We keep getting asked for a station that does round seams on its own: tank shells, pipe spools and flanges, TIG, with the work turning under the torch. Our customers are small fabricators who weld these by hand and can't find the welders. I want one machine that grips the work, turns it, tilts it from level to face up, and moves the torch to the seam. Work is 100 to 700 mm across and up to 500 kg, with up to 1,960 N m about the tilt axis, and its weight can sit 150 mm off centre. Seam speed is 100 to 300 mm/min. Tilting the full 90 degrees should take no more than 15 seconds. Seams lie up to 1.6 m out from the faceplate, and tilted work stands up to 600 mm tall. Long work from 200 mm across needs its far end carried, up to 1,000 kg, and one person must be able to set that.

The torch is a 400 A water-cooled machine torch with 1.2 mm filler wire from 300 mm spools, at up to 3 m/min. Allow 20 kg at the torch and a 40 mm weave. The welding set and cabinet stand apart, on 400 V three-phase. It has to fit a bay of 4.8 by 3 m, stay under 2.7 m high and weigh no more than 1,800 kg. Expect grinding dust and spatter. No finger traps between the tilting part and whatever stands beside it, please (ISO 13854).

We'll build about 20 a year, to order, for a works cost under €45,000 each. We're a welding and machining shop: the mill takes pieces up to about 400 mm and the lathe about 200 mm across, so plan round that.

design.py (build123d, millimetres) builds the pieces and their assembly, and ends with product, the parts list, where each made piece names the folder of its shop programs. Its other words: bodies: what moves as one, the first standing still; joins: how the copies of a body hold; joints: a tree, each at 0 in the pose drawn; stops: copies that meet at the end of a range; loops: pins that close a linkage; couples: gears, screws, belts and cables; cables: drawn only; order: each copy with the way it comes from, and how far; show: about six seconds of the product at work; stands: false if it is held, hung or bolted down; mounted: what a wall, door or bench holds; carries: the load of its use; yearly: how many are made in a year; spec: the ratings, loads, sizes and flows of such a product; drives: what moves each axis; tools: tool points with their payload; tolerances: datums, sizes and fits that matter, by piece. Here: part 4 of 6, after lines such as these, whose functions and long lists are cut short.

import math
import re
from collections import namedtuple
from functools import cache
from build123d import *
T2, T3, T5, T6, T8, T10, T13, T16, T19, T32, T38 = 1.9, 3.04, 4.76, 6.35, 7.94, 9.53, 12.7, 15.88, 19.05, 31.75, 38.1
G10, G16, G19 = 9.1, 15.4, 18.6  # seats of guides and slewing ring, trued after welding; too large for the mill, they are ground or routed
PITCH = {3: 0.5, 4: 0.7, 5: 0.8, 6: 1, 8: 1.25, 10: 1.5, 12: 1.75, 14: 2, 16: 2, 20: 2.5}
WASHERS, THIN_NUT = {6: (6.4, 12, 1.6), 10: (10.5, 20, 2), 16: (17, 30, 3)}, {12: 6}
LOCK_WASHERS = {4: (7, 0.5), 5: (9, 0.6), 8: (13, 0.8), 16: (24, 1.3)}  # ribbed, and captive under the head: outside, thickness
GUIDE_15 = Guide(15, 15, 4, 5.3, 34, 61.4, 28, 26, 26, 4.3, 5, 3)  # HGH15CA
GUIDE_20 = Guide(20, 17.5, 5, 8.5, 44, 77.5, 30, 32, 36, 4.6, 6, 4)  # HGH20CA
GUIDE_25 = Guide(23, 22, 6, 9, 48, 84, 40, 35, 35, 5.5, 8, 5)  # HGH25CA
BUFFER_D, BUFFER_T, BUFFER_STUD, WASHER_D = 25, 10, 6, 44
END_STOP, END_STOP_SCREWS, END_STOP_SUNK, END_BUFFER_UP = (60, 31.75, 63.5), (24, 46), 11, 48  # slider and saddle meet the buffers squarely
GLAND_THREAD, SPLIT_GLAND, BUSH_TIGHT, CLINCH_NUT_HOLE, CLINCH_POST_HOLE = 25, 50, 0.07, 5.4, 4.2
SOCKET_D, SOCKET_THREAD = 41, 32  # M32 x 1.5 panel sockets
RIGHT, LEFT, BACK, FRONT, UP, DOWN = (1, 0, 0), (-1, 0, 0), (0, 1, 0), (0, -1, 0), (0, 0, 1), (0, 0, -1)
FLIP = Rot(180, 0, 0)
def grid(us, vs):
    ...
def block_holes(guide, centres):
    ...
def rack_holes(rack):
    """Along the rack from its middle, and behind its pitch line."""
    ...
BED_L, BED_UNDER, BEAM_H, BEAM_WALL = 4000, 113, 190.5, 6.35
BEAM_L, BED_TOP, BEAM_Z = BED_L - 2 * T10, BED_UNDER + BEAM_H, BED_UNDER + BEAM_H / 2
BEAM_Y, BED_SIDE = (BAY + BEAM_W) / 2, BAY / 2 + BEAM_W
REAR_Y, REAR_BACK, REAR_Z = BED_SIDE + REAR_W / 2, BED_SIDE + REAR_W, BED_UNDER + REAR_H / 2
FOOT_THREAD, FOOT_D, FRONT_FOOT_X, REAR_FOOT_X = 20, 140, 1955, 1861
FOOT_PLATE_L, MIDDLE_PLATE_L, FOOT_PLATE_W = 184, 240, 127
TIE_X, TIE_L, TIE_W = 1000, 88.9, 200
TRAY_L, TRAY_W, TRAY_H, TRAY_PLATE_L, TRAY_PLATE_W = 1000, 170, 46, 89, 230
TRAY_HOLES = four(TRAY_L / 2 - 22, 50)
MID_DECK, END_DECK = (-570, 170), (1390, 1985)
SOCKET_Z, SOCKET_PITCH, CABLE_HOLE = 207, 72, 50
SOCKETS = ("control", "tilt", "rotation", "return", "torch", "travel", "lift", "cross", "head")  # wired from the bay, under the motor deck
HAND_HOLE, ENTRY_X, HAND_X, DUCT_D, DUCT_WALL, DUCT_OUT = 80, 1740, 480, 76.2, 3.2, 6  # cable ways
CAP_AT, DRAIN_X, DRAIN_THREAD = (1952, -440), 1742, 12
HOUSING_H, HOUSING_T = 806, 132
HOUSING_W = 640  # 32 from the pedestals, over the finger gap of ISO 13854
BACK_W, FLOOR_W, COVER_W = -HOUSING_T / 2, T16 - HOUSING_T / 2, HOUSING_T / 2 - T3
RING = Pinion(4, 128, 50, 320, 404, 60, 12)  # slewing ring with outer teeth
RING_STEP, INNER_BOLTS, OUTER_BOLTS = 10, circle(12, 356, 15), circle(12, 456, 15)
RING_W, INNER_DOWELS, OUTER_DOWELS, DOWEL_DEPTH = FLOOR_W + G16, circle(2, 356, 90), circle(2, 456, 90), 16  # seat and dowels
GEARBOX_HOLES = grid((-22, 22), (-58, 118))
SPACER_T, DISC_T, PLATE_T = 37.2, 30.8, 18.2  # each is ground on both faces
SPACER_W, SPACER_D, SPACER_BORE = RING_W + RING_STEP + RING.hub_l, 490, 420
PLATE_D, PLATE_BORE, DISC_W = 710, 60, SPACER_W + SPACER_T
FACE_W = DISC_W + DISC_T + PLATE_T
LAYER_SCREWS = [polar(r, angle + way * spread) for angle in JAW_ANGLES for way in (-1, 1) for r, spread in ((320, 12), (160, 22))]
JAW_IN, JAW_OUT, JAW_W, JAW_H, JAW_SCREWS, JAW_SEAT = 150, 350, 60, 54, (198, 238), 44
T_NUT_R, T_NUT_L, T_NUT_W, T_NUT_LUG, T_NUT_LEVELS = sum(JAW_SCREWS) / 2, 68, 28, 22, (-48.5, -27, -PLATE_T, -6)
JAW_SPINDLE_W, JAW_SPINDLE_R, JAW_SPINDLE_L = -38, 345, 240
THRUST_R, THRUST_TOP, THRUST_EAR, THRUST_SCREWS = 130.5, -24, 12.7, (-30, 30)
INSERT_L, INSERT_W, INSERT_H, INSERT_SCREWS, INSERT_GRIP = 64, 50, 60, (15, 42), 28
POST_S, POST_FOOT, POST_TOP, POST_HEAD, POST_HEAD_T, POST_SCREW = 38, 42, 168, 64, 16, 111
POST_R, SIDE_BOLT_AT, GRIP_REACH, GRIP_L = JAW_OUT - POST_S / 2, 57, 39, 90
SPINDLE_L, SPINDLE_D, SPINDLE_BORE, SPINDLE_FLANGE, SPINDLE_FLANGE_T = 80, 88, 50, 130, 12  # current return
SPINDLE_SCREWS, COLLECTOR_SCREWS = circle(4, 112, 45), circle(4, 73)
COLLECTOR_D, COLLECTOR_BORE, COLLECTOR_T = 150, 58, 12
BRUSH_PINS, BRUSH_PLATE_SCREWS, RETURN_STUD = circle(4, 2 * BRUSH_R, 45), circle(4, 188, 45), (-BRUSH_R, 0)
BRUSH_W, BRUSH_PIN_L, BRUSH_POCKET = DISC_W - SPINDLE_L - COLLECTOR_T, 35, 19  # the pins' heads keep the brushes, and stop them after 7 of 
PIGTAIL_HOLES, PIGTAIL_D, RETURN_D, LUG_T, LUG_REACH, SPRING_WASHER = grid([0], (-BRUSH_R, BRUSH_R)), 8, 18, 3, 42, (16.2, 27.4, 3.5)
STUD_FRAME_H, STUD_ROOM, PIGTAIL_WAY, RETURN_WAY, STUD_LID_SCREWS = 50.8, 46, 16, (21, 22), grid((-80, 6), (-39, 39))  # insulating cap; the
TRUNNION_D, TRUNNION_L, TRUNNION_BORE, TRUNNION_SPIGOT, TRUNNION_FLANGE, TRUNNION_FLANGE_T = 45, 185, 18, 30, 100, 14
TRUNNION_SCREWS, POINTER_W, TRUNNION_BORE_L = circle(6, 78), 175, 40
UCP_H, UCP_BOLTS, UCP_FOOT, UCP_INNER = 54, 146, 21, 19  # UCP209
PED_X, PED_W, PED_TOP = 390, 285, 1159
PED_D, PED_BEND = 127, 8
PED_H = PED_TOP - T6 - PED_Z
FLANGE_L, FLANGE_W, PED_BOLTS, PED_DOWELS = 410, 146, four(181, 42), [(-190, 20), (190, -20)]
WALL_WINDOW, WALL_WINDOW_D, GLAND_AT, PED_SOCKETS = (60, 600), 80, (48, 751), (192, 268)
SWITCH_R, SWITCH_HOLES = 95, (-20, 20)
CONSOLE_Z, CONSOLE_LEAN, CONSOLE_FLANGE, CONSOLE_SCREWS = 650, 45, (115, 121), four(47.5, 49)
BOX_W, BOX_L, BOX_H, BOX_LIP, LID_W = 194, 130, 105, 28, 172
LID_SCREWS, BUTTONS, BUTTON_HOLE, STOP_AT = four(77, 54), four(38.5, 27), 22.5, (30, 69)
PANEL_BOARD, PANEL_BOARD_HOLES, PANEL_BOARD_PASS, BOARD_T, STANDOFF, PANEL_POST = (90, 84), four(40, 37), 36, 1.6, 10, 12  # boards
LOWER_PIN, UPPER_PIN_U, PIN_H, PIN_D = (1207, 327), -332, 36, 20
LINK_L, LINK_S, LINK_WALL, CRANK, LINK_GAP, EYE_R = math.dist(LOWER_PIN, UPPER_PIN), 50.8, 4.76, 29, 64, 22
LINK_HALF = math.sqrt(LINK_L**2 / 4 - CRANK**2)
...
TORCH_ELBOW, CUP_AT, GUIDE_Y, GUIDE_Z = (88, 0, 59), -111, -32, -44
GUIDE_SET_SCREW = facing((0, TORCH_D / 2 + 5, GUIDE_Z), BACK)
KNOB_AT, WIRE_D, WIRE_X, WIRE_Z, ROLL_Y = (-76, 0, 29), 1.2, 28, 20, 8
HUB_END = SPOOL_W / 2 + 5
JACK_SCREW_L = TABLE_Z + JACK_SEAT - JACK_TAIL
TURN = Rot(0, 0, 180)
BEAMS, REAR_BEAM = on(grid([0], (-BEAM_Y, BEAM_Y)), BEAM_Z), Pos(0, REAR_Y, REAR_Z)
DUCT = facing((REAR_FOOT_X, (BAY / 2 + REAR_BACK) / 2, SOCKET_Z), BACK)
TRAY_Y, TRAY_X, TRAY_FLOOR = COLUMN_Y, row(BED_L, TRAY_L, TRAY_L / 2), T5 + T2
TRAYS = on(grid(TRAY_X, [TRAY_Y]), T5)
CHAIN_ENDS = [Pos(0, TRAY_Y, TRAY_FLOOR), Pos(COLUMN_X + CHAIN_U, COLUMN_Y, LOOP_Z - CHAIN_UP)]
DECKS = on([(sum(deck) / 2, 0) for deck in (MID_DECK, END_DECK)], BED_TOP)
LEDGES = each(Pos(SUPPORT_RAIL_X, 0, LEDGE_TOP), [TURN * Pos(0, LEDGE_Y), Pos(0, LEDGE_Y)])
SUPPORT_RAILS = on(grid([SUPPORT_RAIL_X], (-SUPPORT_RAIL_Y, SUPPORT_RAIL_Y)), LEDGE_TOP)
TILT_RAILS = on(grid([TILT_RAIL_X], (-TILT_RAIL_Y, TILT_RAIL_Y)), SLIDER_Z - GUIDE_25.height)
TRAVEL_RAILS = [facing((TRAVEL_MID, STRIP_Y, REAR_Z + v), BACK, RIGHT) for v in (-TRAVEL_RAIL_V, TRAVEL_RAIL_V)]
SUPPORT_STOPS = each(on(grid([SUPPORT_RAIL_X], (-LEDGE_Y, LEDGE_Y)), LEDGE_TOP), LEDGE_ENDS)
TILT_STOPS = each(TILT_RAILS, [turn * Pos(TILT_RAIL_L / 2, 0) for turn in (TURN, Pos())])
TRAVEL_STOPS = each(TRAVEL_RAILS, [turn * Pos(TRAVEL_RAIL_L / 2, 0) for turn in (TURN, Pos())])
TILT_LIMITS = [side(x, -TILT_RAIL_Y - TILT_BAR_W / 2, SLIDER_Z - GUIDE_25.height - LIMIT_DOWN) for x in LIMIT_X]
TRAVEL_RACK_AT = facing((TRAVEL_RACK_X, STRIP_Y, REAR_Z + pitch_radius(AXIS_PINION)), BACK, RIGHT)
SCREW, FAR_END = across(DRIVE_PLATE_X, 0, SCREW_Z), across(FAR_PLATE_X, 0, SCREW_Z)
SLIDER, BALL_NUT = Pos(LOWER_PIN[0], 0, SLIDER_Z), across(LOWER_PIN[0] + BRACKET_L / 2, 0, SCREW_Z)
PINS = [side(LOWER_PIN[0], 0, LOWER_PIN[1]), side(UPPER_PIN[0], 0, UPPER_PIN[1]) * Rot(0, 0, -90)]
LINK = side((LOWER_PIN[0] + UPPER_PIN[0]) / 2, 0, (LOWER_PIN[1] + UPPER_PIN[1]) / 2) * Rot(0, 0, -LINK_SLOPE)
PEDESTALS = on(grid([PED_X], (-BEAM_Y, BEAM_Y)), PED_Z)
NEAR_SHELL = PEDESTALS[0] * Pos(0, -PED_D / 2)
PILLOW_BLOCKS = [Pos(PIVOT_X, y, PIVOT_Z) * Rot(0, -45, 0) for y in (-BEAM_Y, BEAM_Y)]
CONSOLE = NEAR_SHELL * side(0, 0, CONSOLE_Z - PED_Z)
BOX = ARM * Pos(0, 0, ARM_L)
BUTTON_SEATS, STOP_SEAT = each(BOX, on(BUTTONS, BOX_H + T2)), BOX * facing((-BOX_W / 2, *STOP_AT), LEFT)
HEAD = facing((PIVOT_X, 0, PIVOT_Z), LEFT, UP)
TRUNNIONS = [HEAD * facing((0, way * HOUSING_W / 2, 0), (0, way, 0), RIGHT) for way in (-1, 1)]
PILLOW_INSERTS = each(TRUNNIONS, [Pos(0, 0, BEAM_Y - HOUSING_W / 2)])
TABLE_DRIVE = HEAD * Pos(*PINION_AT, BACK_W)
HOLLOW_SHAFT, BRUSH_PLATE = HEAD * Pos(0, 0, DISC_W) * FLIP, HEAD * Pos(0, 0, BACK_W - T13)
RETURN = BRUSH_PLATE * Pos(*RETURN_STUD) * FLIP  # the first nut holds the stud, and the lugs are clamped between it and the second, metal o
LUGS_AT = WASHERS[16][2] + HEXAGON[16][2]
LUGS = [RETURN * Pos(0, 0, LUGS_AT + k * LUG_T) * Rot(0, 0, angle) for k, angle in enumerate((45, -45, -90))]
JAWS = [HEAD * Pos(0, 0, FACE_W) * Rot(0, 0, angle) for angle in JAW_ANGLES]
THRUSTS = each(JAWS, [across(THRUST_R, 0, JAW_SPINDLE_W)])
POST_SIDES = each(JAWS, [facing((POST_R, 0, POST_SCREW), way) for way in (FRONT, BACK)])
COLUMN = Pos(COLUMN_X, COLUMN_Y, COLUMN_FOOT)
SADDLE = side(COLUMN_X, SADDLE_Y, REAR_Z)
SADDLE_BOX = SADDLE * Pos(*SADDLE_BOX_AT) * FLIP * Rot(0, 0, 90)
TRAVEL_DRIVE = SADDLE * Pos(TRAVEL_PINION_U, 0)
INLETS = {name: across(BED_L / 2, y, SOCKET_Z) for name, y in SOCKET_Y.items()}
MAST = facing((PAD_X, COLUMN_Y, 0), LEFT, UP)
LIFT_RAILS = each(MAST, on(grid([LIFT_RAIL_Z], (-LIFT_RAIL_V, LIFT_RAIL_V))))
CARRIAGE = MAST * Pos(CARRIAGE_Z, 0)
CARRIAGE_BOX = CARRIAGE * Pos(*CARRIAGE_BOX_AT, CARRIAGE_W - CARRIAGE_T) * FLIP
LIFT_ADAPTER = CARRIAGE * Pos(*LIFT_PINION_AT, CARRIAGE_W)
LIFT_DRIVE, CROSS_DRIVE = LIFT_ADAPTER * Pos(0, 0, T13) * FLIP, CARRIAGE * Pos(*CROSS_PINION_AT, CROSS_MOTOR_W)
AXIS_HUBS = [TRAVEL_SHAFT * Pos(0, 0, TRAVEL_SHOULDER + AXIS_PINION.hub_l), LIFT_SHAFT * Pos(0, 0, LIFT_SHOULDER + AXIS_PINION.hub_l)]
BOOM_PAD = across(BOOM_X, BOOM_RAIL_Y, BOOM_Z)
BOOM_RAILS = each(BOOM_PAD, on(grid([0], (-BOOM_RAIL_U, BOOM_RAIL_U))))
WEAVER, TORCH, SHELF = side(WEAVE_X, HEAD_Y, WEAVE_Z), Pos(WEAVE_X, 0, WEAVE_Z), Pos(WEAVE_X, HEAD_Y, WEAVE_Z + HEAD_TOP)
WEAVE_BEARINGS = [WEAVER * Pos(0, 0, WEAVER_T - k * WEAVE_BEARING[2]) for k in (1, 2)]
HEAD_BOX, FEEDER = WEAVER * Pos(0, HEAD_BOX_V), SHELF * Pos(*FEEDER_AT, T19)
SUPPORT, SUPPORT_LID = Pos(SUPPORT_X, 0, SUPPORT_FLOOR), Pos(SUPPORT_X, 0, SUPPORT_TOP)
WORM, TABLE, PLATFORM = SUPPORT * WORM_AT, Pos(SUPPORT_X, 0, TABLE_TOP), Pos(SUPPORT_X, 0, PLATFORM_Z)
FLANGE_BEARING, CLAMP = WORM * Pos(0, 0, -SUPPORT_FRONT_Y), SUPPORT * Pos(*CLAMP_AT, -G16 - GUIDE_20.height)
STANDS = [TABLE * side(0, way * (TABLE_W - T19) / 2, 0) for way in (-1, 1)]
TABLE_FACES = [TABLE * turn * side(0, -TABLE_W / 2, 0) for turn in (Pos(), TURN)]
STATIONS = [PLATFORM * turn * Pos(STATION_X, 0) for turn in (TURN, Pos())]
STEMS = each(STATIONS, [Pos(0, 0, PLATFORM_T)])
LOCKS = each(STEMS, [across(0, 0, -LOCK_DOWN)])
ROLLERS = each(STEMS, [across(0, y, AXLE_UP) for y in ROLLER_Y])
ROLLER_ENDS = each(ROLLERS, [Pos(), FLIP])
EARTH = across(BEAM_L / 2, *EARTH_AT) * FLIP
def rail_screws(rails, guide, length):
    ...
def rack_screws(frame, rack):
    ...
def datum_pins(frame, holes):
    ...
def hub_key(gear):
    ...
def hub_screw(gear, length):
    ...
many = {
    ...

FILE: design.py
    "Foot plate": [Pos(way * (BED_L - FOOT_PLATE_L) / 2, y, BED_UNDER - T16) * Rot(0, 0, 180 * (way * y > 0)) for y in (-BEAM_Y, REAR_Y) for way in (-1, 1)],
    "Middle foot plate": on(grid([0], (-BEAM_Y, REAR_Y)), BED_UNDER - T16),
    "Tie": on(grid((-TIE_X, TIE_X), [BED_SIDE - 15]), BED_UNDER - T16),
    "Rail strip": TRAVEL_RAILS,
    "Ledge": LEDGES,
    "Pedestal pad": each(PEDESTALS, [Pos(0, 0, -2 * T16)]),
    "Tilt bar": each(TILT_RAILS, [Pos(TILT_BAR_X - TILT_RAIL_X, 0)]),
    "Levelling foot": on(grid((-FRONT_FOOT_X, 0, FRONT_FOOT_X), [-BEAM_Y]) + grid((-REAR_FOOT_X, 0, REAR_FOOT_X), [REAR_Y])),
    "Tray plate": on(grid([2 * TRAY_PLATE_HOLES[-1][0] - BED_L / 2, -TRAY_L, 0, TRAY_L, BED_L / 2 - 2 * TRAY_PLATE_HOLES[-1][0]], [TRAY_Y])),
    "Tray": TRAYS,
    "Tray screw": [place for place in each(TRAYS, on(TRAY_HOLES, T2)) if abs(place.position.X) > CHAIN_END_L],
    "Chain end": CHAIN_ENDS,
    "Chain end screw": each(CHAIN_ENDS, on(TRAY_PLATE_HOLES, CHAIN_END_T)),
    "Deck screw": each(DECKS[0], on(deck_holes(MID_DECK), T3)) + each(DECKS[1], on(deck_holes(END_DECK), T3)),
    "Bed socket": [INLETS[name] for name in SOCKETS if name not in ("return", "torch")],
    "Earth washer": each(EARTH, on([(0, 0)]) + under([(0, 0)], -T10)),
    "Duct bush": each(DUCT, on([(0, 0)], DUCT_L / 2) + under([(0, 0)], -DUCT_L / 2)),
    "Beam grommet": [beam * beam_wall(ENTRY_X, way) for beam, way in zip(BEAMS, (1, -1))],
    "Riser grommet": each(BEAMS, [Pos(PED_X, 0, BEAM_H / 2)]),
    "Support datum pin": datum_pins(SUPPORT_RAILS[1], SUPPORT_DATUM),
    "Tilt datum pin": datum_pins(TILT_RAILS[0], TILT_DATUM),
    "Travel datum pin": datum_pins(TRAVEL_RAILS[0], TRAVEL_DATUM),
    "Support rail": SUPPORT_RAILS,
    "Support rail screw": rail_screws(SUPPORT_RAILS, GUIDE_20, SUPPORT_RAIL_L),
    "Tilt rail": TILT_RAILS,
    "Tilt rail screw": rail_screws(TILT_RAILS, GUIDE_25, TILT_RAIL_L),
    "Travel rail": TRAVEL_RAILS,
    "Travel rail screw": rail_screws(TRAVEL_RAILS, GUIDE_25, TRAVEL_RAIL_L),
    "Travel rack screw": rack_screws(TRAVEL_RACK_AT, TRAVEL_RACK),
    "Support stop": SUPPORT_STOPS,
    "Support stop screw": each(SUPPORT_STOPS, on(SUPPORT_STOP_SCREWS, T10)),
    "Support buffer": each(SUPPORT_STOPS, [SUPPORT_BUFFER]),
    "Stop block": TILT_STOPS + TRAVEL_STOPS,
    "Stop block screw": each(TILT_STOPS + TRAVEL_STOPS, on(grid(END_STOP_SCREWS, [0]), END_STOP[2] - END_STOP_SUNK)),
    "Tilt buffer": each(TILT_STOPS, [END_BUFFER]),
    "Travel buffer": each(TRAVEL_STOPS, [END_BUFFER]),
    "Tilt limit": TILT_LIMITS,
    "Tilt limit screw": each(TILT_LIMITS, on(LIMIT_SCREWS, LIMIT_S)),
    "Cartridge": [SCREW * FLIP, FAR_END * FLIP],
    "Cartridge dowel": each([SCREW, FAR_END], on(CARTRIDGE_DOWELS, 1 - CARTRIDGE_FLANGE_T)),
    "Cartridge screw": each(SCREW, under(CARTRIDGE_SCREWS, -CARTRIDGE_FLANGE_T)) + each(FAR_END, under(FAR_SCREWS, -CARTRIDGE_FLANGE_T)),
    "Thrust bearing outer": [SCREW * Pos(0, 0, -k * SCREW_BEARING[2]) for k in (2, 1)],
    "Tilt gearbox screw": each(SCREW, under(TILT_GEARBOX_SCREWS)),
    "Thrust bearing inner": [SCREW * Pos(0, 0, -k * SCREW_BEARING[2]) for k in (2, 1)],
    "Slider block": each(SLIDER, on(SLIDER_BLOCKS, -GUIDE_25.height)),
    "Slider block screw": each(SLIDER, on(block_holes(GUIDE_25, SLIDER_BLOCKS), G16)),
    "Bracket screw": each(SLIDER, on(BRACKET_SCREWS, G16)),
    "Ball nut screw": each(BALL_NUT, on(NUT_SCREWS, NUT_FLANGE_T)),
    "Pin block": PINS,
    "Pin block bolt": each(PINS, [facing((at, PIN_BLOCK_FOOT - PIN_H, 0), BACK, RIGHT) for at in PIN_BOLTS]),
    "Link bush": each(PINS, [Pos(0, 0, -PIN_BLOCK_W / 2)]),
    "Link cheek": each([LINK, LINK * TURN], [Pos(LINK_HALF, -CRANK, w) for w in (LINK_S / 2, -LINK_S / 2 - T10)]),
    "Link pin": each(PINS, [Pos(0, 0, FORK_W / 2)]),
    "Pin washer": each(PINS, under([(0, 0)], FORK_W / 2 - PIN_L)),
    "Pin screw": each(PINS, under([(0, 0)], FORK_W / 2 - PIN_L - T5)),
    "Pedestal flange": each(PEDESTALS, [Pos(0, 0, -T16)]),
    "Pedestal wall": [frame * side(0, way * (PED_D - T6) / 2, 0) for frame, way in zip(PEDESTALS, (1, -1))],
    "Pedestal cap": each(PEDESTALS, [Pos(0, 0, PED_H)]),
    "Bearing seat": each(PILLOW_BLOCKS, [Pos(0, 0, -UCP_H - T19)]),
    "Gusset": each(PEDESTALS, [turn * side(PED_W / 2, 0, 0) for turn in (TURN, Pos())]),
    "Pedestal dowel": each(PEDESTALS, on(PED_DOWELS, 3 - 2 * T16)),
    "Pedestal bolt": each(PEDESTALS, on(PED_BOLTS)),
    "Pillow block": PILLOW_BLOCKS,
    "Pillow block bolt": each(PILLOW_BLOCKS, on(UCP_HOLES, UCP_FOOT - UCP_H)),
    "Tilt switch screw": each(NEAR_SHELL * SWITCH_AT, on(grid([SWITCH_R], SWITCH_HOLES), 6)),
    "Pedestal socket": [NEAR_SHELL * across(PED_W / 2, PED_D / 2, z) for z in PED_SOCKETS],
    "Console end": [BOX * side(0, way * (BOX_L - T2) / 2, 0) for way in (-1, 1)],
    "Console screw": each(CONSOLE, on(CONSOLE_SCREWS, T6)),
    "Panel nut": each(BOX, under(LID_SCREWS, BOX_H - T2)),
    "Panel screw": each(BOX, on(LID_SCREWS, BOX_H + T2)),
    "Button": BUTTON_SEATS,
    "Button cap": each(BUTTON_SEATS, [Pos(0, 0, 11)]),
    "Button nut": each(BUTTON_SEATS + [STOP_SEAT], [Pos(0, 0, -T2 - 5)]),
    "Panel standoff": each(BOX, on(PANEL_BOARD_HOLES)),
    "Panel board screw": each(BOX, on(PANEL_BOARD_HOLES, PANEL_POST + BOARD_T)),
    "Housing side": [HEAD * side(0, way * (HOUSING_W - T19) / 2, 0) for way in (-1, 1)],
    "Housing end": [HEAD * across(way * (HOUSING_H - T10) / 2, 0, 0) for way in (-1, 1)],
    "Housing cover": each(HEAD * Pos(0, 0, COVER_W), [Pos(), TURN]),
    "Cover screw": each(HEAD, on(COVER_SCREWS, COVER_W + T3)),
    "Trunnion": TRUNNIONS,
    "Trunnion screw": each(TRUNNIONS, on(TRUNNION_SCREWS, TRUNNION_FLANGE_T)),
    "Pillow insert": PILLOW_INSERTS,
    "Pillow set screw": each(PILLOW_INSERTS, [UCP_SET_SCREW]),
    "Ring dowel": each(HEAD, on(INNER_DOWELS, BACK_W + 6)),
    "Ring screw": each(HEAD, on(INNER_BOLTS, RING_W + RING.hub_l - 13)),
    "Table gearmotor screw": each(TABLE_DRIVE, under(GEARBOX_HOLES, -12)),
    "Brush plate washer": each(BRUSH_PLATE, under(BRUSH_PLATE_SCREWS)),
    "Brush plate screw": each(BRUSH_PLATE, under(BRUSH_PLATE_SCREWS, -WASHERS[6][2])),
    "Brush pin": each(BRUSH_PLATE, on(BRUSH_PINS, T13)),
    "Brush spring": each(BRUSH_PLATE, on(BRUSH_PINS, T13)),
    "Brush": each(HEAD * Pos(0, 0, BRUSH_W) * FLIP, [Pos(), TURN]),
    "Return washer": each(BRUSH_PLATE, on([RETURN_STUD], T13) + under([RETURN_STUD])),
    "Return nut": [RETURN * Pos(0, 0, z) for z in (WASHERS[16][2], LUGS_AT + len(LUGS) * LUG_T + SPRING_WASHER[2])],
    "Pigtail lug": LUGS[:2],
    "Stud lid screw": each(BRUSH_PLATE * FLIP, on(STUD_LID_SCREWS, STUD_FRAME_H + T6)),
    "Layer screw": each(HEAD, on(LAYER_SCREWS, FACE_W)),
    "Faceplate dowel": each(HEAD, on(OUTER_DOWELS, SPACER_W + 1 - DOWEL_DEPTH)),
    "Faceplate screw": each(HEAD, on(OUTER_BOLTS, FACE_W - PLATE_T)),
    "Hollow shaft screw": each(HOLLOW_SHAFT, on(SPINDLE_SCREWS, SPINDLE_FLANGE_T)),
    "Collector screw": each(HOLLOW_SHAFT, on(COLLECTOR_SCREWS, SPINDLE_L + COLLECTOR_T - 6.5)),
    "Jaw": each(JAWS, [Pos(JAW_IN, 0)]),
    "Jaw insert": each(JAWS, [Pos(JAW_IN, 0)]),
    "Insert screw": each(JAWS, [facing((JAW_IN - INSERT_GRIP, 0, w), LEFT) for w in INSERT_SCREWS]),
    "Jaw post": each(JAWS, [side(POST_R, 0, POST_FOOT)]),
    "Grip bolt": each(JAWS, [facing((POST_R - GRIP_REACH, 0, POST_SCREW), LEFT)]),
    "Grip nut": each(JAWS, [facing((JAW_OUT, 0, POST_SCREW), RIGHT)]),
    "Side bolt": each(POST_SIDES, [Pos(0, 0, SIDE_BOLT_AT)]),
    "Side nut": each(POST_SIDES, [Pos(0, 0, POST_S / 2)]),
    "T nut": each(JAWS, [Pos(T_NUT_R, 0)]),
    "Jaw spindle": each(JAWS, [across(JAW_SPINDLE_R, 0, JAW_SPINDLE_W)]),
    "Spindle nut": each(THRUSTS, [end * Pos(0, 0, T19 / 2 + 0.05 + k * THIN_NUT[12]) for end, k in ((Pos(), 1), (Pos(), 0), (FLIP, 0), (FLIP, 1))]),
    "Thrust block": each(JAWS, [across(THRUST_R, 0, -PLATE_T - DISC_T)]),
    "Thrust block screw": each(HEAD * Pos(0, 0, DISC_W - THRUST_EAR), THRUST_HOLES),
    "Jaw screw": each(JAWS, on(grid(JAW_SCREWS, [0]), JAW_SEAT)),
    "Saddle block": [facing((COLUMN_X + u, STRIP_Y, REAR_Z + v), BACK, RIGHT) for u, v in SADDLE_BLOCKS],
    "Saddle block screw": each(SADDLE, under(block_holes(GUIDE_25, SADDLE_BLOCKS))),
    "Column gland": each(COLUMN, COLUMN_GLANDS),
    "Lift datum pin": datum_pins(MAST, LIFT_DATUM),
    "Lift rail": LIFT_RAILS,
    "Lift rail screw": rail_screws(LIFT_RAILS, GUIDE_20, LIFT_RAIL_L),
    "Lift rack screw": rack_screws(MAST * LIFT_RACK_AT, LIFT_RACK),
    "Lift stop": each(MAST, LIFT_STOPS),
    "Lift stop screw": each(each(MAST, LIFT_STOPS), on(LIFT_STOP_SCREWS, T32)),
    "Lift buffer": each(each(MAST, LIFT_STOPS), LIFT_BUFFERS),
    "Travel gearmotor screw": each(TRAVEL_DRIVE, under(TRAVEL_MOTOR_SCREWS, -10)),
    "Guard screw": each(TRAVEL_DRIVE, under(GUARD_SCREWS)),
    "Travel sensor": each(SADDLE, under(TRAVEL_SENSORS)),
    "Saddle box screw": each(SADDLE_BOX, on(grid(BOX_EARS, [0]), 4)),
    "Axis pinion": AXIS_HUBS,
    "Axis key": each(AXIS_HUBS, [hub_key(AXIS_PINION)]),
    "Axis set screw": each(AXIS_HUBS, [hub_screw(AXIS_PINION, 8)]),
    "Carriage block": each(CARRIAGE, on(CARRIAGE_BLOCKS)),
    "Carriage block screw": each(CARRIAGE, on(block_holes(GUIDE_20, CARRIAGE_BLOCKS), CARRIAGE_W - BLOCK_SCREW_SUNK)),
    "Adapter screw": each(LIFT_ADAPTER, on(ADAPTER_SCREWS, T13)),
    "Lift gearmotor screw": each(LIFT_ADAPTER, under(LIFT_GEARBOX_SCREWS)),
    "Boom block": [CARRIAGE * facing((u, v, CARRIAGE_W + GUIDE_15.height), DOWN, BACK) for u, v in BOOM_BLOCKS],
    "Boom block screw": each(CARRIAGE, under(BOOM_BLOCK_HOLES, GUIDE_20.height)),
    "Cross gearmotor screw": each(CROSS_DRIVE, under(CROSS_MOTOR_SCREWS, CROSS_FLANGE_W - CROSS_FLANGE_T)),
    "Lift sensor": each(CARRIAGE, on(LIFT_SENSORS, CARRIAGE_W)),
    "Carriage box screw": each(CARRIAGE_BOX, on(grid(BOX_EARS, [0]), 4)),
    "Boom datum pin": datum_pins(BOOM_PAD, BOOM_DATUM),
    "Boom rail": BOOM_RAILS,
    "Boom rail screw": rail_screws(BOOM_RAILS, GUIDE_15, BOOM_RAIL_L),
    "Cross rack screw": rack_screws(BOOM_PAD * CROSS_RACK_AT, CROSS_RACK),
    "Boom stop": [BOOM_PAD * Pos(*at) * Rot(0, 0, 30) for at in BOOM_STOPS],
    "Boom buffer": each(CARRIAGE, BOOM_BUFFERS),
    "Weaver screw": each(WEAVER, on(WEAVER_SCREWS, WEAVER_T + T5)),
    "Weave bearing outer": WEAVE_BEARINGS,
    "Weave gearmotor screw": each(WEAVER, under(STEPPER_SCREWS, -6)),
    "Head standoff": each(HEAD_BOX, on(HEAD_BOARD_HOLES)),
    "Head board screw": each(HEAD_BOX, on(HEAD_BOARD_HOLES, STANDOFF + BOARD_T)),
    "Head box screw": each(HEAD_BOX, on(grid(HEAD_BOX_SCREWS, [0]), HEAD_BOX_T - 4.5)),
    "Shelf screw": each(SHELF, on(grid(SHELF_SCREWS, [T13 / 2]), T19)),
    "Feeder screw": each(FEEDER, on(FEEDER_SCREWS, 8)),
    "Weave bearing inner": WEAVE_BEARINGS,
    "Disc screw": each(WEAVER, on(DISC_SCREWS, DISC_AT + T8)),
    "Torch screw": [TORCH * side(u, -CLAMP_GAP / 2 - CLAMP_WING, 0) for u in CLAMP_SCREWS],
    "Support side": [SUPPORT * across(way * (SUPPORT_L - T16) / 2, 0, 0) for way in (-1, 1)],
    "Support rib": [SUPPORT * across(way * RIB_X, SUPPORT_FRONT_Y, 0) for way in (-1, 1)],
    "Bush bracket": each([SUPPORT * TURN, SUPPORT], [Pos(ROD_X, 0, z) for z in BUSH_BRACKET_Z]),
    "Support top screw": each(SUPPORT_LID, on(TOP_SCREWS)),
    "Support block": each(SUPPORT, on(SUPPORT_BLOCKS, -G16 - GUIDE_20.height)),
    "Support block screw": each(SUPPORT, on(block_holes(GUIDE_20, SUPPORT_BLOCKS))),
    "Clamp fixing screw": each(SUPPORT, on(moved(RAIL_CLAMP_SCREWS, CLAMP_AT))),
    "Jack foot screw": each(SUPPORT, on(JACK_SCREWS, JACK_FOOT)),
    "Flange bearing screw": each(FLANGE_BEARING, on(UCF_HOLES, 11)),
    "Guide bush": each(SUPPORT_LID, on(RODS)),
    "Guide bush screw": each(each(SUPPORT_LID, on(RODS)), on(GUIDE_SCREWS, GUIDE_FLANGE_T)),
    "Spring pin": [WORM * facing((0, -18, w), BACK) for w in (-WORM_END - CROSS_PIN, CROSS_PIN - WORM_END, 12 - WHEEL_Y)],
    "Guide rod": each(TABLE, on(RODS, ROD_SEAT - TABLE_T)),
    "Rod bolt": each(TABLE, on(RODS)),
    "Wear strip": each(TABLE, WEAR_STRIPS),
    "Wear strip screw": each(each(TABLE, WEAR_STRIPS), on(WEAR_SCREWS, WEAR_T - 0.2)),
    "Bar stand": STANDS,
    "Stand screw": each(STANDS, [facing((u, STAND_EAR, 0), BACK) for u in STAND_SCREWS]),

    "Cross bar": each(TABLE_FACES[0], on(BARS)),
    "Bar washer": each(TABLE_FACES, on(BARS)),
    "Bar screw": each(TABLE_FACES, on(BARS, T5)),
    "Shift sleeve": each(TABLE_FACES, [Pos(0, SPINDLE_UP, SHIFT_PLAY / 2)]),
    "Shift nut": each(TABLE_FACES, [Pos(0, SPINDLE_UP, SHIFT_PLAY / 2 + SLEEVE_HEAD)]),
    "Slide liner": each(TABLE * Pos(0, 0, WEAR_T), WEAR_STRIPS),
    "Shift bush": [TABLE * side(u, y, v) for y in (SHIFT_BUSH_L - SHIFT_W / 2, SHIFT_W / 2) for u, v in BARS],
    "Platform screw": each(PLATFORM, on(PLATFORM_SCREWS, PLATFORM_T)),
    "Stem collar": STATIONS,
    "Stem": STEMS,
    "Stem stop": each(STEMS, under([(0, 0)], -STEM_L)),
    "Stem stop screw": each(STEMS, under([(0, 0)], -STEM_L - STOP_T)),
    "Tommy bar": [lock * facing((-25, 0, reach - LOCK_BAR), RIGHT) for lock, reach in zip(LOCKS, LOCK_REACH)],
    "Cradle": STEMS,
    "Roller axle": ROLLERS,
    "Roller spacer": each(ROLLER_ENDS, [Pos(0, 0, ROLLER_L / 2)]),
    "Axle screw": each(ROLLER_ENDS, [Pos(0, 0, CRADLE_W / 2)]),
    "Roller bearing inner": each(ROLLER_ENDS, [Pos(0, 0, ROLLER_L / 2 - ROLLER_BEARING[2])]),
    "Roller": ROLLERS,
    "Roller bearing outer": each(ROLLER_ENDS, [Pos(0, 0, ROLLER_L / 2 - ROLLER_BEARING[2])]),
}

# ---- Materials, finishes and bought units
STEEL, SHEET, C45, TOUGH, GEAR_STEEL = "mild steel S235", "steel DC01", "steel C45", "alloy steel 42CrMo4", "case-hardening steel 16MnCr5"
S355, SHAFTING, ALUMINIUM, BRONZE, LAMINATE = "structural steel S355", "hardened shaft steel", "aluminium 6061-T6", "phosphor bronze", "phenolic laminate"
BLUE, NAVY, GREY, SLATE, YELLOW = "#003ea2 paint", "#00317d paint", "#464646 paint", "#646464 paint", "#b4b400 paint"
BRIGHT, ZINC, BLACKENED, ALLOY, BLACK, RED = "steel", "zinc steel", "blackened steel", "aluminium", "black plastic", "#d01010 plastic"
TILT_GEARMOTOR = "brake motor 400 V 0.55 kW 1400 rpm with thermal protector, absolute encoder and worm gearbox 5:1"
TABLE_GEARMOTOR = "servo gearmotor 230 V 750 W with absolute encoder, planetary and self-locking worm gearbox 200:1"
TRAVEL_GEARMOTOR = "servo gearmotor 230 V 400 W with absolute encoder, planetary gearbox 100:1"
LIFT_GEARMOTOR = "servo gearmotor 230 V 400 W with brake and absolute encoder, worm gearbox 150:1"
CROSS_GEARMOTOR = "closed-loop stepper gearmotor 48 V 2 A 1.2 N m, planetary gearbox 20:1"
WEAVE_GEARMOTOR = "closed-loop stepper gearmotor NEMA 23, 24 V 1 A 0.9 N m, with driver, isolated CAN port, absolute multi-turn encoder and planetary gearbox 20:1"
WIRE_FEEDER, RAIL_LOCK = "cold wire feeder with geared motor 24 V 20 W", "manual clamping element for size 20 guide rails, 1200 N, with lever"
BALL_SCREW, SLEWING_RING = "ball screw 32 x 10 with flanged nut SFU3210 and machined ends", "four-point slewing ring bearing 520 x 320 x 70, sealed, module 4"
SCREW_JACK, TIG_TORCH = "worm gearbox 6:1 with lead screw Tr30 x 6 (screw jack, 25 kN)", "TIG machine torch 400 A, water-cooled"
SPOOL_HUB, WIRE_SPOOL = "spool hub 52 with friction brake", "spool D300 with 5 kg of 1.2 welding wire"
PUSH_BUTTON, STOP_BUTTON = "push button 22 mm 24 V", "emergency stop button 22 mm, two breaking contacts"
TRAVEL_SENSOR_L = SADDLE_Y - STRIP_Y - TRAVEL_RACK.size - SENSOR_GAP
LIFT_SENSOR_L = CARRIAGE_W - LIFT_RACK.size - SENSOR_GAP
CROSS_SENSOR_L = CARRIAGE_T + GUIDE_15.height - CROSS_RACK.size - SENSOR_GAP


def threads(places, d, length, male=False, pitch=None):
    return [{"male": male, "d": d, "pitch": pitch or PITCH[d], "from": tuple(p.position), "to": tuple((p * Pos(0, 0, -length)).position)} for p in places]


def made(folder, material, finish, planned=None):
    return {"folder": folder, "material": material, "finish": finish} | ({"threads": planned} if planned else {})


def bought(name, finish, grams, tapped=None, **words):
    return {"bought": name, "finish": finish, "grams": grams, **words} | ({"threads": tapped} if tapped else {})


def guide_block(guide, name, grams, finish=BRIGHT):
    return bought(name, finish, grams, threads(block_threads(guide), guide.screw, guide.thread))


def locking_screw(d, length, kind="button head screw ISO 7380"):
    name = f"{kind} M{d}x{length}, 10.9, with captive ribbed lock washer"
    return bought(name, BLACKENED, round(d * d * (length + d) / 155, 1), threads([Pos()], d, length - LOCK_WASHERS[d][1], True), material="steel")


def grommet(hole, wall):
    return bought(f"rubber grommet for a {hole} hole in {wall} plate", "black rubber", round(hole / 6), material="rubber")


def gland(thread):
    name = f"{'split ' * (thread == SPLIT_GLAND)}cable gland M{thread} with strain relief"
    return bought(name, BLACK, round(thread**2 / 30), threads([Pos()], thread, 8, True, 1.5))


def buffer(height):
    return bought(f"stop buffer {BUFFER_D} x {height} with M{BUFFER_STUD} stud", "#706c66 plastic", 10 + height, threads([Pos()], BUFFER_STUD, 1.5 * BUFFER_STUD, True))


def sensor(d, reach):
    return bought(f"inductive sensor M{d} x 1, 24 V", ZINC, round(d * d * (reach + 10) / 200), threads([Pos()], d, reach, True, 1))


SOCKET_THREADS, BUTTON_THREADS = threads([Pos()], SOCKET_THREAD, 12, True, 1.5), threads([Pos()], 22, 14, True, 1)
BUFFER, LOCK_NUT = buffer(BUFFER_T), bought("self-locking lock nut KMK5", BRIGHT, 30, threads([Pos(0, 0, 9)], 25, 9, pitch=1.5))
LOCK_THREADS = threads([Pos(0, 0, LOCK_THREAD[1])], 12, LOCK_THREAD[1] - LOCK_THREAD[0], True)
JUNCTION_BOX = bought("terminal box 76 x 76 x 72 with keyed plugs", "light grey plastic", 320)
SPACER = bought("hexagon spacer M3 x 10, male and female", "brass", 2, threads([Pos()], 3, 6, True) + threads([Pos(0, 0, STANDOFF)], 3, 7))

pieces = {
    # Bed
    "Front beam": made("front_beam", STEEL, BLUE),
    "Middle beam": made("middle_beam", STEEL, BLUE),
    "Rear beam": made("rear_beam", STEEL, BLUE),
    "Cable duct": made("cable_duct", STEEL, BLUE),
    "End plate": made("end_plate", STEEL, BLUE),
    "Socket plate": made("socket_plate", STEEL, BLUE),
    "Cross member": made("cross_member", STEEL, BLUE),
    "Hook": made("hook", STEEL, BLUE),
    "Foot plate": made("foot_plate", STEEL, BLUE),
    "Middle foot plate": made("middle_foot_plate", STEEL, BLUE),
    "Tie": made("tie", STEEL, BLUE),
    "Rail strip": made("rail_strip", STEEL, BLUE),
    "Rack strip": made("rack_strip", STEEL, BLUE),
    "Ledge": made("ledge", STEEL, BLUE),
    "Pedestal pad": made("pedestal_pad", STEEL, BLUE),
    "Drive plate": made("drive_plate", STEEL, BLUE),
    "Far plate": made("far_plate", STEEL, BLUE),
    "Tilt bar": made("tilt_bar", STEEL, BLUE),
    "Levelling foot": bought("levelling foot M20 x 120, pad 140", ZINC, 2400, threads([Pos(0, 0, 140)], FOOT_THREAD, 100, True)),
    "Tray plate": made("tray_plate", STEEL, GREY),
    "Tray": made("tray", SHEET, GREY),
    "Tray screw": locking_screw(4, 6),
    "Chain end": bought("end bracket with comb for an energy chain 35 x 124, radius 110", BLACK, 60),
    "Chain end screw": {"bought": "ISO7380 M4x8"},
    "Middle deck": made("middle_deck", STEEL, BLUE),
    "Motor deck": made("motor_deck", STEEL, BLUE),
    "Deck screw": locking_screw(5, 10),
    "Bed socket": bought("keyed hybrid panel socket M32: 4 contacts 630 V 16 A with earth, 12 screened signal contacts, cap", BLACK, 110, SOCKET_THREADS),
    "Return socket": bought("insulated welding socket M32, 400 A", BLACK, 180, SOCKET_THREADS),
    "Torch socket": bought("insulated torch socket M32, 400 A, with gas and water ways", BLACK, 180, SOCKET_THREADS),
    "Earth washer": bought("serrated lock washer DIN 6798 A M10", ZINC, 2),
    "Earth stud": {"bought": "ISO4017 M10x25", "finish": "brass"},
    "Earth nut": {"bought": "ISO4032 M10", "finish": "brass"},
    "Bed cap": bought("screw plug M32", BLACK, 30, SOCKET_THREADS),
    "Drain plug": bought("screw plug M12 with collar", ZINC, 18, threads([Pos()], DRAIN_THREAD, 8, True)),
    "Duct bush": bought("push-in end bush for tube of 76.2", BLACK, 9),
    "Beam grommet": grommet(HAND_HOLE, BEAM_WALL),
    "Riser grommet": grommet(CABLE_HOLE, BEAM_WALL),
    "Support datum pin": {"bought": "ISO2338 4x12"},
    "Tilt datum pin": {"bought": "ISO2338 5x12"},
    "Travel datum pin": {"bought": "ISO2338 5x12"},
    "Support rail": bought("linear guide HGH20CA, rail 1320", BRIGHT, 2920),
    "Support rail screw": {"bought": "ISO4762 M5x20"},
    "Tilt rail": bought("linear guide HGH25CA, rail 880", BRIGHT, 2820),
    "Tilt rail screw": {"bought": "ISO4762 M6x25"},
    "Travel rail": bought("linear guide HGH25CA, rail 2840", BRIGHT, 9120),
    "Travel rail screw": {"bought": "ISO4762 M6x25"},
    "Travel rack": bought("rack module 2, 20 x 20 x 2601, hardened", BRIGHT, 7100),
    "Travel rack screw": {"bought": "ISO4762 M6x25"},
    "Support stop": made("support_stop", STEEL, BLACKENED),
    "Support stop screw": {"bought": "ISO4762 M8x25"},
    "Support buffer": buffer(BUFFER_D),
    "Stop block": made("stop_block", STEEL, BLACKENED),
    "Stop block screw": {"bought": "ISO4762 M10x65"},
    "Tilt buffer": BUFFER,
    "Travel buffer": BUFFER,
    "Tilt limit": bought("inductive limit sensor 24 V, normally closed", BLACK, 90),
    "Tilt limit screw": {"bought": "ISO4762 M4x40"},
    # Tilt drive
    "Cartridge": made("cartridge", C45, BLACKENED),
    "Cartridge dowel": {"bought": "ISO2338 6x28"},
    "Cartridge screw": {"bought": "ISO4762 M8x30"},
    "Thrust bearing outer": bought("angular contact ball bearing 7205 B 2RS", BRIGHT, 90),
    "Far bearing outer": {"bought": "BEARING 6205"},
    "Tilt gearbox": bought(TILT_GEARMOTOR, ALLOY, 4200, threads(TILT_GEARBOX_THREADS, 8, 14)),
    "Tilt motor": bought(TILT_GEARMOTOR, "#3457b4 paint", 8200),
    "Motor cowl": bought(TILT_GEARMOTOR, BLACK, 1400),
    "Tilt gearbox screw": {"bought": "ISO4762 M8x30"},
    "Ball screw": bought(BALL_SCREW, BRIGHT, 7400, threads([Pos(0, 0, 12)], JOURNAL_D, 12, True, 1.5)),
    "Thrust bearing inner": bought("angular contact ball bearing 7205 B 2RS", BRIGHT, 45),
    "Far bearing inner": {"bought": "BEARING 6205"},
    "Screw lock nut": LOCK_NUT,
    "Screw key": bought("key DIN 6885 A 6x6x56", BRIGHT, 15),
    "Tilt output": bought(TILT_GEARMOTOR, BRIGHT, 950, threads([OUTPUT_SET_SCREW], 6, 12)),
    "Output set screw": {"bought": "ISO4026 M6x12"},
    "Slider": made("slider", STEEL, BLUE),
    "Slider block": guide_block(GUIDE_25, "linear guide HGH25CA, rail 880", 510),
    "Slider block screw": {"bought": "ISO4762 M6x22"},
    "Nut bracket": made("nut_bracket", STEEL, BLACKENED),
    "Bracket screw": {"bought": "ISO4762 M10x30"},
    "Ball nut": bought(BALL_SCREW, BRIGHT, 950),
    "Ball nut screw": {"bought": "ISO4762 M8x25"},
    "Pin block": made("pin_block", STEEL, BLUE),
    "Pin block bolt": {"bought": "ISO4017 M12x25"},
    "Link bush": made("link_bush", BRONZE, "bronze"),
    "Link": made("link", STEEL, GREY),
    "Link cheek": made("link_cheek", STEEL, GREY),
    "Link pin": made("link_pin", TOUGH, BLACKENED),
    "Pin washer": made("end_washer", STEEL, GREY),
    "Pin screw": locking_screw(8, 20),
    # Pedestals and console
    "Pedestal flange": made("pedestal_flange", STEEL, BLUE),
    "Near shell": made("near_shell", STEEL, BLUE),
    "Far shell": made("far_shell", STEEL, BLUE),
    "Pedestal wall": made("pedestal_wall", STEEL, BLUE),
    "Pedestal cap": made("pedestal_cap", STEEL, BLUE),
    "Bearing seat": made("bearing_seat", STEEL, BLUE),
    "Gusset": made("gusset", STEEL, BLUE),
    "Housing stop": made("housing_stop", STEEL, BLUE),
    "Pedestal dowel": {"bought": "ISO2338 10x28"},
    "Pedestal bolt": {"bought": "ISO4017 M14x30"},
    "Pillow block": bought("pillow block bearing UCP209", BLUE, 1750),
    "Pillow block bolt": {"bought": "ISO4017 M14x40"},
    "Tilt switch": bought("inductive limit switch 24 V", "#1c1c78 plastic", 120),
    "Tilt switch screw": {"bought": "ISO4762 M5x12"},
    "Gland": gland(16),
    "Window grommet": grommet(WALL_WINDOW_D, T6),
    "Pedestal socket": bought("keyed panel socket M32, 4 poles, with cap", BLACK, 80, SOCKET_THREADS),
    "Console flange": made("console_flange", STEEL, BLUE),
    "Console grommet": grommet(CABLE_HOLE, T6),
    "Console arm": made("console_arm", STEEL, NAVY),
    "Console box": made("console_box", SHEET, YELLOW),
    "Console end": made("console_end", SHEET, YELLOW),
    "Console screw": {"bought": "ISO7380 M6x14"},
    "Console panel": made("console_panel", SHEET, "white paint"),
    "Panel nut": {"bought": "CLINCH M4"},
    "Panel screw": locking_screw(4, 8),
    "Button": bought(PUSH_BUTTON, "chrome", 45, BUTTON_THREADS),
    "Button cap": bought(PUSH_BUTTON, RED, 4),
    "Stop button": bought(STOP_BUTTON, "chrome", 60, BUTTON_THREADS),
    "Stop cap": bought(STOP_BUTTON, RED, 8),
    "Button nut": bought("ring nut M22 x 1", BLACK, 3, threads([Pos(0, 0, 5)], 22, 5, pitch=1)),
    "Panel standoff": {"bought": "STANDOFF M3x12"},
    "Panel board": made("panel_board", "FR4", "green"),
    "Panel board screw": {"bought": "ISO7045 M3x6"},
    # Spindle housing
    "Housing back": made("housing_back", STEEL, BLUE),
    "Ring seat": made("ring_seat", STEEL, BLUE),
    "Housing side": made("housing_side", STEEL, BLUE),
    "Housing end": made("housing_end", STEEL, BLUE),
    "Housing cover": made("housing_cover", STEEL, BLUE),
    "Cover screw": locking_screw(5, 10),
    "Trunnion": made("trunnion", TOUGH, BRIGHT),
    "Trunnion screw": {"bought": "ISO4762 M10x30"},
    "Pillow insert": bought("pillow block bearing UCP209", BRIGHT, 450, threads([UCP_SET_SCREW], 6, 6)),
    "Pillow set screw": {"bought": "ISO4026 M6x6"},
    "Pointer": bought("grooved pin ISO 8745 5x40", BRIGHT, 6),
    "Ring dowel": {"bought": "ISO2338 10x40"},
    "Ring inner": bought(SLEWING_RING, BRIGHT, 20000),
    "Ring screw": {"bought": "ISO4762 M12x70"},
    "Table gearmotor": bought(TABLE_GEARMOTOR, "#86847f paint", 9500),
    "Table gearmotor screw": {"bought": "ISO4762 M8x25"},
    "Home sensor": sensor(18, TABLE_SHOULDER - SENSOR_GAP),
    "Brush plate": made("brush_plate", LAMINATE, "#5a3a22 plastic"),
    "Brush plate washer": {"bought": "ISO7089 M6"},
    "Brush plate screw": {"bought": "ISO4762 M6x25"},
    "Brush pin": bought("shoulder screw ISO 7379 8x35, M6", BLACKENED, 21, threads([Pos()], 6, 11, True)),
    "Brush spring": made("brush_spring", "stainless steel 304", BRIGHT),
    "Brush": bought("copper-graphite brush, half ring, 250 A", "#3a2c28 plastic", 480, material="copper graphite"),
    "Return washer": {"bought": "ISO7089 M16", "finish": "brass"},
    "Return stud": {"bought": "ISO4017 M16x65", "finish": "brass"},
    "Return nut": {"bought": "ISO4032 M16", "finish": "brass"},
    "Pigtail lug": bought("copper cable lug 35 mm2, M16", "copper", 25),
    "Return lug": bought("copper cable lug 95 mm2, M16", "copper", 55),
    "Return spring washer": bought("spring washer DIN 127 B M16", BRIGHT, 9),
    "Stud frame": made("stud_frame", LAMINATE, "#5a3a22 plastic"),
    "Stud lid": made("stud_lid", LAMINATE, "#5a3a22 plastic"),
    "Stud lid screw": {"bought": "ISO4762 M6x65"},
    "Table output": bought(TABLE_GEARMOTOR, BRIGHT, 800, threads([Pos(0, 0, TABLE_SHAFT_END)], 8, 19)),
    "Table key": bought("key DIN 6885 A 8x7x40", BRIGHT, 17),
    "Table pinion": made("table_pinion", GEAR_STEEL, BRIGHT),
    "Pinion washer": made("end_washer", STEEL, GREY),
    "Pinion screw": locking_screw(8, 20),
    # Faceplate
    "Ring outer": bought(SLEWING_RING, BRIGHT, 31000, threads(on(OUTER_BOLTS, RING.hub_l), 12, 26)),
    "Spacer ring": made("spacer_ring", STEEL, BRIGHT),
    "Faceplate back": made("faceplate_back", STEEL, BRIGHT),
    "Faceplate": made("faceplate", C45, BRIGHT),
    "Layer screw": {"bought": "ISO10642 M10x35"},
    "Faceplate dowel": {"bought": "ISO2338 12x100"},
    "Faceplate screw": {"bought": "ISO4762 M12x90"},
    "Hollow shaft": made("hollow_shaft", C45, BRIGHT),
    "Hollow shaft screw": {"bought": "ISO4762 M8x25"},
    "Collector": made("collector", "copper", "copper"),
    "Collector screw": {"bought": "ISO4762 M6x16"},
    "Jaw": made("jaw", S355, ZINC),
    "Jaw insert": made("jaw_insert", TOUGH, BLACKENED),
    "Insert screw": {"bought": "ISO4762 M8x40"},
    "Jaw post": made("jaw_post", S355, ZINC, planned=threads([GRIP_HOLE], 12, POST_S) + threads([SIDE_HOLE], 10, POST_S)),
    "Grip bolt": bought("thrust screw M12 x 90 with hardened, toothed swivel pad", BLACKENED, 85, threads([Pos(0, 0, -3)], 12, GRIP_L - 3, True)),
    "Grip nut": {"bought": "ISO4032 M12"},
    "Side bolt": {"bought": "ISO4017 M10x50"},
    "Side nut": {"bought": "ISO4032 M10"},
    "T nut": made("t_nut", C45, BLACKENED, planned=threads([across(T_NUT_LUG / 2, 0, JAW_SPINDLE_W)], 12, T_NUT_LUG)),
    "Jaw spindle": bought(f"hexagon screw DIN 933 M12x{JAW_SPINDLE_L}, 8.8", BLACKENED, 195, threads([Pos()], 12, JAW_SPINDLE_L, True)),
    "Spindle nut": {"bought": "ISO4035 M12"},
    "Thrust block": made("thrust_block", STEEL, BLACKENED),
    "Thrust block screw": {"bought": "ISO4762 M10x30"},
    "Jaw screw": {"bought": "ISO4762 M16x70"},
    # Column
    "Saddle": made("saddle", STEEL, NAVY),
    "Chain arm": made("chain_arm", STEEL, NAVY),
    "Saddle block": guide_block(GUIDE_25, "linear guide HGH25CA, rail 2840", 510),
    "Saddle block screw": {"bought": "ISO4762 M6x22"},
    "Column": made("column", STEEL, NAVY),
    "Column pad": made("column_pad", STEEL, NAVY),
    "Column cap": made("column_cap", STEEL, NAVY),
    "Lifting eye": bought("eye bolt DIN 580 M12", ZINC, 180, threads([Pos()], 12, 20.5, True)),
    "Column gland": gland(SPLIT_GLAND),
    "Column grommet": grommet(LANE_HOLE, BEAM_WALL),
    "Lift datum pin": {"bought": "ISO2338 4x12"},
    "Lift rail": bought("linear guide HGH20CA, rail 1820", "#5c5340 paint", 4020),
    "Lift rail screw": {"bought": "ISO4762 M5x16"},
    "Lift rack": bought("rack module 2, 20 x 20 x 1747, hardened", BLACKENED, 4800),
    "Lift rack screw": {"bought": "ISO4762 M6x20"},
    "Lift stop": made("lift_stop", STEEL, BLACKENED),
    "Lift stop screw": {"bought": "ISO4762 M8x40"},
    "Lift buffer": BUFFER,
    "Travel gearmotor": bought(TRAVEL_GEARMOTOR, BLACK, 3700),
    "Travel gearmotor screw": {"bought": "ISO4762 M6x20"},
    "Pinion guard": made("pinion_guard", ALUMINIUM, ALLOY),
    "Guard screw": {"bought": "ISO4762 M6x25"},
    "Travel sensor": sensor(18, TRAVEL_SENSOR_L),
    "Saddle box": JUNCTION_BOX,
    "Saddle box screw": {"bought": "ISO4762 M5x12"},
    "Travel output": bought(TRAVEL_GEARMOTOR, BRIGHT, 250),
    "Axis pinion": made("axis_pinion", GEAR_STEEL, BRIGHT),
    "Axis key": bought("key DIN 6885 A 5x5x25", BRIGHT, 5),
    "Axis set screw": {"bought": "ISO4026 M5x8"},
    # Carriage
    "Carriage": made("carriage", ALUMINIUM, GREY),
    "Carriage block": guide_block(GUIDE_20, "linear guide HGH20CA, rail 1820", 300),
    "Carriage block screw": {"bought": "ISO10642 M5x12"},
    "Lift adapter": made("lift_adapter", ALUMINIUM, GREY),
    "Adapter screw": {"bought": "ISO4762 M6x20"},
    "Lift gearmotor": bought(LIFT_GEARMOTOR, BLACK, 4100, threads(on(LIFT_GEARBOX_SCREWS), 5, 9)),
    "Lift gearmotor screw": {"bought": "ISO10642 M5x20"},
    "Boom block": guide_block(GUIDE_15, "linear guide HGH15CA, rail 640", 180, "#8c7058 paint"),
    "Boom block screw": {"bought": "ISO4762 M4x12"},
    "Cross gearmotor": bought(CROSS_GEARMOTOR, "#101848 paint", 1900),
    "Cross gearmotor screw": {"bought": "ISO4762 M5x16"},
    "Lift sensor": sensor(12, LIFT_SENSOR_L),
    "Cross sensor": sensor(12, CROSS_SENSOR_L),
    "Carriage box": JUNCTION_BOX,
    "Carriage box screw": {"bought": "ISO4762 M5x12"},
    "Lift output": bought(LIFT_GEARMOTOR, BRIGHT, 240),
    "Cross output": bought(CROSS_GEARMOTOR, BRIGHT, 110),
    "Cross pinion": made("cross_pinion", GEAR_STEEL, BRIGHT),
    "Cross key": bought("key DIN 6885 A 4x4x18", BRIGHT, 2),
    "Cross set screw": {"bought": "ISO4026 M4x5"},
    # Boom and head
    "Boom": made("boom", ALUMINIUM, GREY),
    "Boom pad": made("boom_pad", ALUMINIUM, ALLOY),
    "Head plate": made("head_plate", ALUMINIUM, GREY),
    "Boom end": made("boom_end", ALUMINIUM, GREY),
    "Spool arm": made("spool_arm", ALUMINIUM, GREY),
    "Tail gland": gland(GLAND_THREAD),
    "Hose gland": gland(SPLIT_GLAND),
    "Hose grommet": grommet(BOOM_INLET_D, BOOM_WALL),
    "Lead grommet": grommet(FEEDER_LEAD_D, BOOM_WALL),
    "Boom datum pin": {"bought": "ISO2338 3x12"},
    "Boom rail": bought("linear guide HGH15CA, rail 640", BRIGHT, 930),
    "Boom rail screw": {"bought": "ISO4762 M4x16"},
    "Cross rack": bought("rack module 1.5, 15 x 15 x 481, hardened", BRIGHT, 740),
    "Cross rack screw": {"bought": "ISO4762 M4x16"},
    "Boom stop": bought("steel hexagon spacer 17 x 50 with M10 stud", ZINC, 100, threads([Pos()], 10, 8, True)),
    "Boom buffer": BUFFER,
    "Weaver body": made("weaver_body", ALUMINIUM, SLATE),
    "Weaver cover": made("weaver_cover", ALUMINIUM, SLATE),
    "Weaver screw": {"bought": "ISO4762 M6x80"},
    "Weave bearing outer": {"bought": "BEARING 6005"},
    "Weave gearmotor": bought(WEAVE_GEARMOTOR, BLACK, 1150),
    "Weave gearmotor screw": {"bought": "ISO4762 M5x16"},
    "Head standoff": SPACER,
    "Thermal pad": bought("self-adhesive silicone thermal gap pad 15 x 25 x 11, 6 W/mK", "grey rubber", 13, material="silicone rubber"),
    "Head board": made("head_board", "FR4", "green"),
    "Head board screw": {"bought": "ISO7045 M3x6"},
    "Head box": made("head_box", ALUMINIUM, GREY),
    "Head box screw": {"bought": "ISO4762 M4x50"},
    "Feeder shelf": made("feeder_shelf", ALUMINIUM, GREY),
    "Shelf screw": {"bought": "ISO10642 M6x30"},
    "Wire feeder": bought(WIRE_FEEDER, ALLOY, 1200, threads([Pos(*KNOB_AT) * across(15, 0, 0)], 8, 12, True)),
    "Feeder knob": bought("ball knob DIN 319, 32, M8", BLACK, 22, threads([across(15, 0, 0)], 8, 14)),
    "Feeder screw": {"bought": "ISO4762 M5x20"},
    "Hub spindle": bought(SPOOL_HUB, BLACKENED, 160, threads([Pos(0, 0, SPOOL_ARM_AT)], 12, 24, True)),
    "Hub spindle nut": {"bought": "ISO4032 M12"},
    "Spool hub": bought(SPOOL_HUB, BLACK, 180, threads([Pos(0, 0, HUB_END)], 50, 10, True, 2)),
    "Spool nut": bought("spool hub ring nut M50 x 2", "light grey plastic", 8, threads([Pos(0, 0, 4)], 50, 4, pitch=2)),
    "Spool": bought(WIRE_SPOOL, "light grey plastic", 600),
    "Wire coil": bought(WIRE_SPOOL, "copper", 5000),
    "Feed roll": bought(WIRE_FEEDER, "#7c7ea6 paint", 60),
    "Pressure roll": bought(WIRE_FEEDER, BRIGHT, 11),
    "Weave output": bought(WEAVE_GEARMOTOR, BRIGHT, 32),
    "Weaver shaft": made("weaver_shaft", C45, BRIGHT),
    "Weave bearing inner": {"bought": "BEARING 6005"},
    "Weave lock nut": LOCK_NUT,
    "Weave key": bought("key DIN 6885 A 3x3x16", BRIGHT, 1),
    "Weave set screw": {"bought": "ISO4026 M4x5"},
    "Weaver disc": made("weaver_disc", ALUMINIUM, ALLOY),
    "Disc screw": {"bought": "ISO7380 M8x16"},
    "Torch saddle": made("torch_saddle", LAMINATE, "#b4aea6 plastic"),
    "Torch cap": made("torch_cap", LAMINATE, "#a4a8c8 plastic"),
    "Torch screw": {"bought": "ISO4762 M5x45"},
    "Torch": bought(TIG_TORCH, BLACK, 620, threads([Pos(0, 0, CUP_AT)], 20, 12, True, 1.5)),
    "Torch cup": bought("ceramic gas cup with tungsten 2.4", "#a02038 plastic", 45, threads([Pos(0, 0, CUP_AT)], 20, 14, pitch=1.5), material="ceramic"),
    "Wire guide": bought("cold wire guide for torches of 30", BRIGHT, 80, threads([GUIDE_SET_SCREW], 4, 5)),
    "Guide set screw": {"bought": "ISO4026 M4x5"},
    # Roller support
    "Support floor": made("support_floor", STEEL, BLUE),
    "Support side": made("support_side", STEEL, BLUE),
    "Support front": made("support_front", STEEL, BLUE),
    "Support back": made("support_back", STEEL, BLUE),
    "Support rib": made("support_rib", STEEL, BLUE),
    "Bush bracket": made("bush_bracket", STEEL, BLUE),
    "Support top": made("support_top", STEEL, BLUE),
    "Support top screw": {"bought": "ISO7380 M6x25"},
    "Support block": guide_block(GUIDE_20, "linear guide HGH20CA, rail 1320", 300),
    "Support block screw": {"bought": "ISO4762 M5x20"},
    "Rail clamp": bought(RAIL_LOCK, BRIGHT, 200, threads(on(RAIL_CLAMP_SCREWS, GUIDE_20.height), 5, GUIDE_20.thread)),
    "Rail clamp screw": bought(RAIL_LOCK, BLACK, 60),
    "Clamp fixing screw": {"bought": "ISO10642 M5x20"},
    "Jack": bought(SCREW_JACK, GREY, 4800),
    "Jack foot screw": {"bought": "ISO4762 M10x25"},
    "Flange bearing": bought("flange bearing UCF204-12", BLUE, 480),
    "Flange bearing screw": {"bought": "ISO4762 M10x22"},
    "Guide bush": made("guide_bush", BRONZE, "bronze"),
    "Guide bush screw": {"bought": "ISO10642 M5x16"},
    "Jack worm": bought(SCREW_JACK, BRIGHT, 450),
    "Coupling": made("coupling", C45, BLACKENED),
    "Wheel shaft": made("wheel_shaft", C45, BRIGHT),
    "Flange insert": bought("flange bearing UCF204-12", BRIGHT, 90, threads([UCF_SET_SCREW], 5, 5)),
    "Flange set screw": {"bought": "ISO4026 M5x5"},
    "Handwheel": bought("three-spoke handwheel 186 with handle", "#9c9484 paint", 900),
    "Spring pin": bought("spring pin ISO 8752 6x36", BLACKENED, 5),
    "Jack wheel": bought(SCREW_JACK, "bronze", 800),
    "Jack screw": bought(SCREW_JACK, BRIGHT, 1900, threads([Pos(0, 0, JACK_SCREW_L)], 12, 24)),
    "Guide rod": made("guide_rod", SHAFTING, BRIGHT),
    "Lift table": made("lift_table", ALUMINIUM, GREY),
    "Rod bolt": locking_screw(16, 35, "hexagon head screw ISO 4017"),
    "Jack top screw": {"bought": "ISO4762 M12x35"},
    "Wear strip": made("wear_strip", C45, BRIGHT),
    "Wear strip screw": {"bought": "ISO10642 M4x12"},
    "Bar stand": made("bar_stand", STEEL, GREY),
    "Stand screw": {"bought": "ISO4762 M8x30"},
    "Cross bar": made("cross_bar", SHAFTING, BRIGHT),
    "Bar washer": made("end_washer", STEEL, GREY),
    "Bar screw": locking_screw(8, 20),
    "Shift screw": {"bought": "ROD M12x360"},
    "Shift sleeve": made("shift_sleeve", BRONZE, "bronze", planned=threads([Pos(0, 0, SLEEVE_HEAD)], 12, SLEEVE_HEAD + SLEEVE_L)),
    "Shift nut": {"bought": "ISO4032 M12", "finish": BLACKENED},
    "Shift block": made("shift_block", ALUMINIUM, GREY),
    "Lead nut": made("lead_nut", BRONZE, "bronze", planned=threads([LEAD_THREAD], 12, LEAD_NUT_D)),
    "Slide liner": bought(f"steel-backed dry bearing strip 2 x 25, {LINER_L} long", "#55504a paint", 45, material="steel"),
    "Shift bush": made("shift_bush", BRONZE, "bronze"),
    "Platform": made("platform", ALUMINIUM, GREY, planned=threads(LOCK_HOLES, 12, PLATFORM_L / 2 - STATION_X - COLLAR_SHANK / 2)),
    "Platform screw": {"bought": "ISO10642 M10x55"},
    "Stem collar": made("stem_collar", "brass C360", "brass"),
    "Stem": made("stem", S355, BRIGHT),
    "Stem stop": made("stem_stop", C45, BLACKENED),
    "Stem stop screw": {"bought": "ISO4762 M12x30", "finish": ZINC},
    "Long lock": made("long_lock", TOUGH, BLACKENED, planned=LOCK_THREADS),
    "Short lock": made("short_lock", TOUGH, BLACKENED, planned=LOCK_THREADS),
    "Tommy bar": bought("centre-grooved pin ISO 8742 5x50", BRIGHT, 8),
    "Cradle": made("cradle", STEEL, GREY),
    "Roller axle": made("roller_axle", C45, BLACKENED),
    "Roller spacer": made("roller_spacer", C45, BLACKENED),
    "Axle screw": {"bought": "ISO4762 M8x25"},
    "Roller bearing inner": {"bought": "BEARING 6202"},
    "Roller": made("roller", C45, BLACKENED),
    "Roller bearing outer": {"bought": "BEARING 6202"},
}

if __name__ == "__main__":
    assembly = Compound(children=[
        BEAMS[0] * make_front_beam(),  # Front beam-1
        BEAMS[1] * make_middle_beam(),  # Middle beam-1
        REAR_BEAM * make_rear_beam(),  # Rear beam-1
        DUCT * make_cable_duct(),  # Cable duct-1
        across(-BED_L / 2, 0, BED_UNDER) * make_end_plate(),  # End plate-1
        across(BEAM_L / 2, 0, BED_UNDER) * make_socket_plate(),  # Socket plate-1
        *[place * make_cross_member() for place in many["Cross member"]],  # Cross member
        *[place * make_hook() for place in many["Hook"]],  # Hook
        *[place * make_foot_plate() for place in many["Foot plate"]],  # Foot plate
        *[place * make_middle_foot_plate() for place in many["Middle foot plate"]],  # Middle foot plate
        *[place * make_tie() for place in many["Tie"]],  # Tie
        *[place * make_rail_strip() for place in many["Rail strip"]],  # Rail strip
        TRAVEL_RACK_AT * Pos(0, rack_holes(TRAVEL_RACK)[0][1]) * make_rack_strip(),  # Rack strip-1
        *[place * make_ledge() for place in many["Ledge"]],  # Ledge
        *[place * make_pedestal_pad() for place in many["Pedestal pad"]],  # Pedestal pad
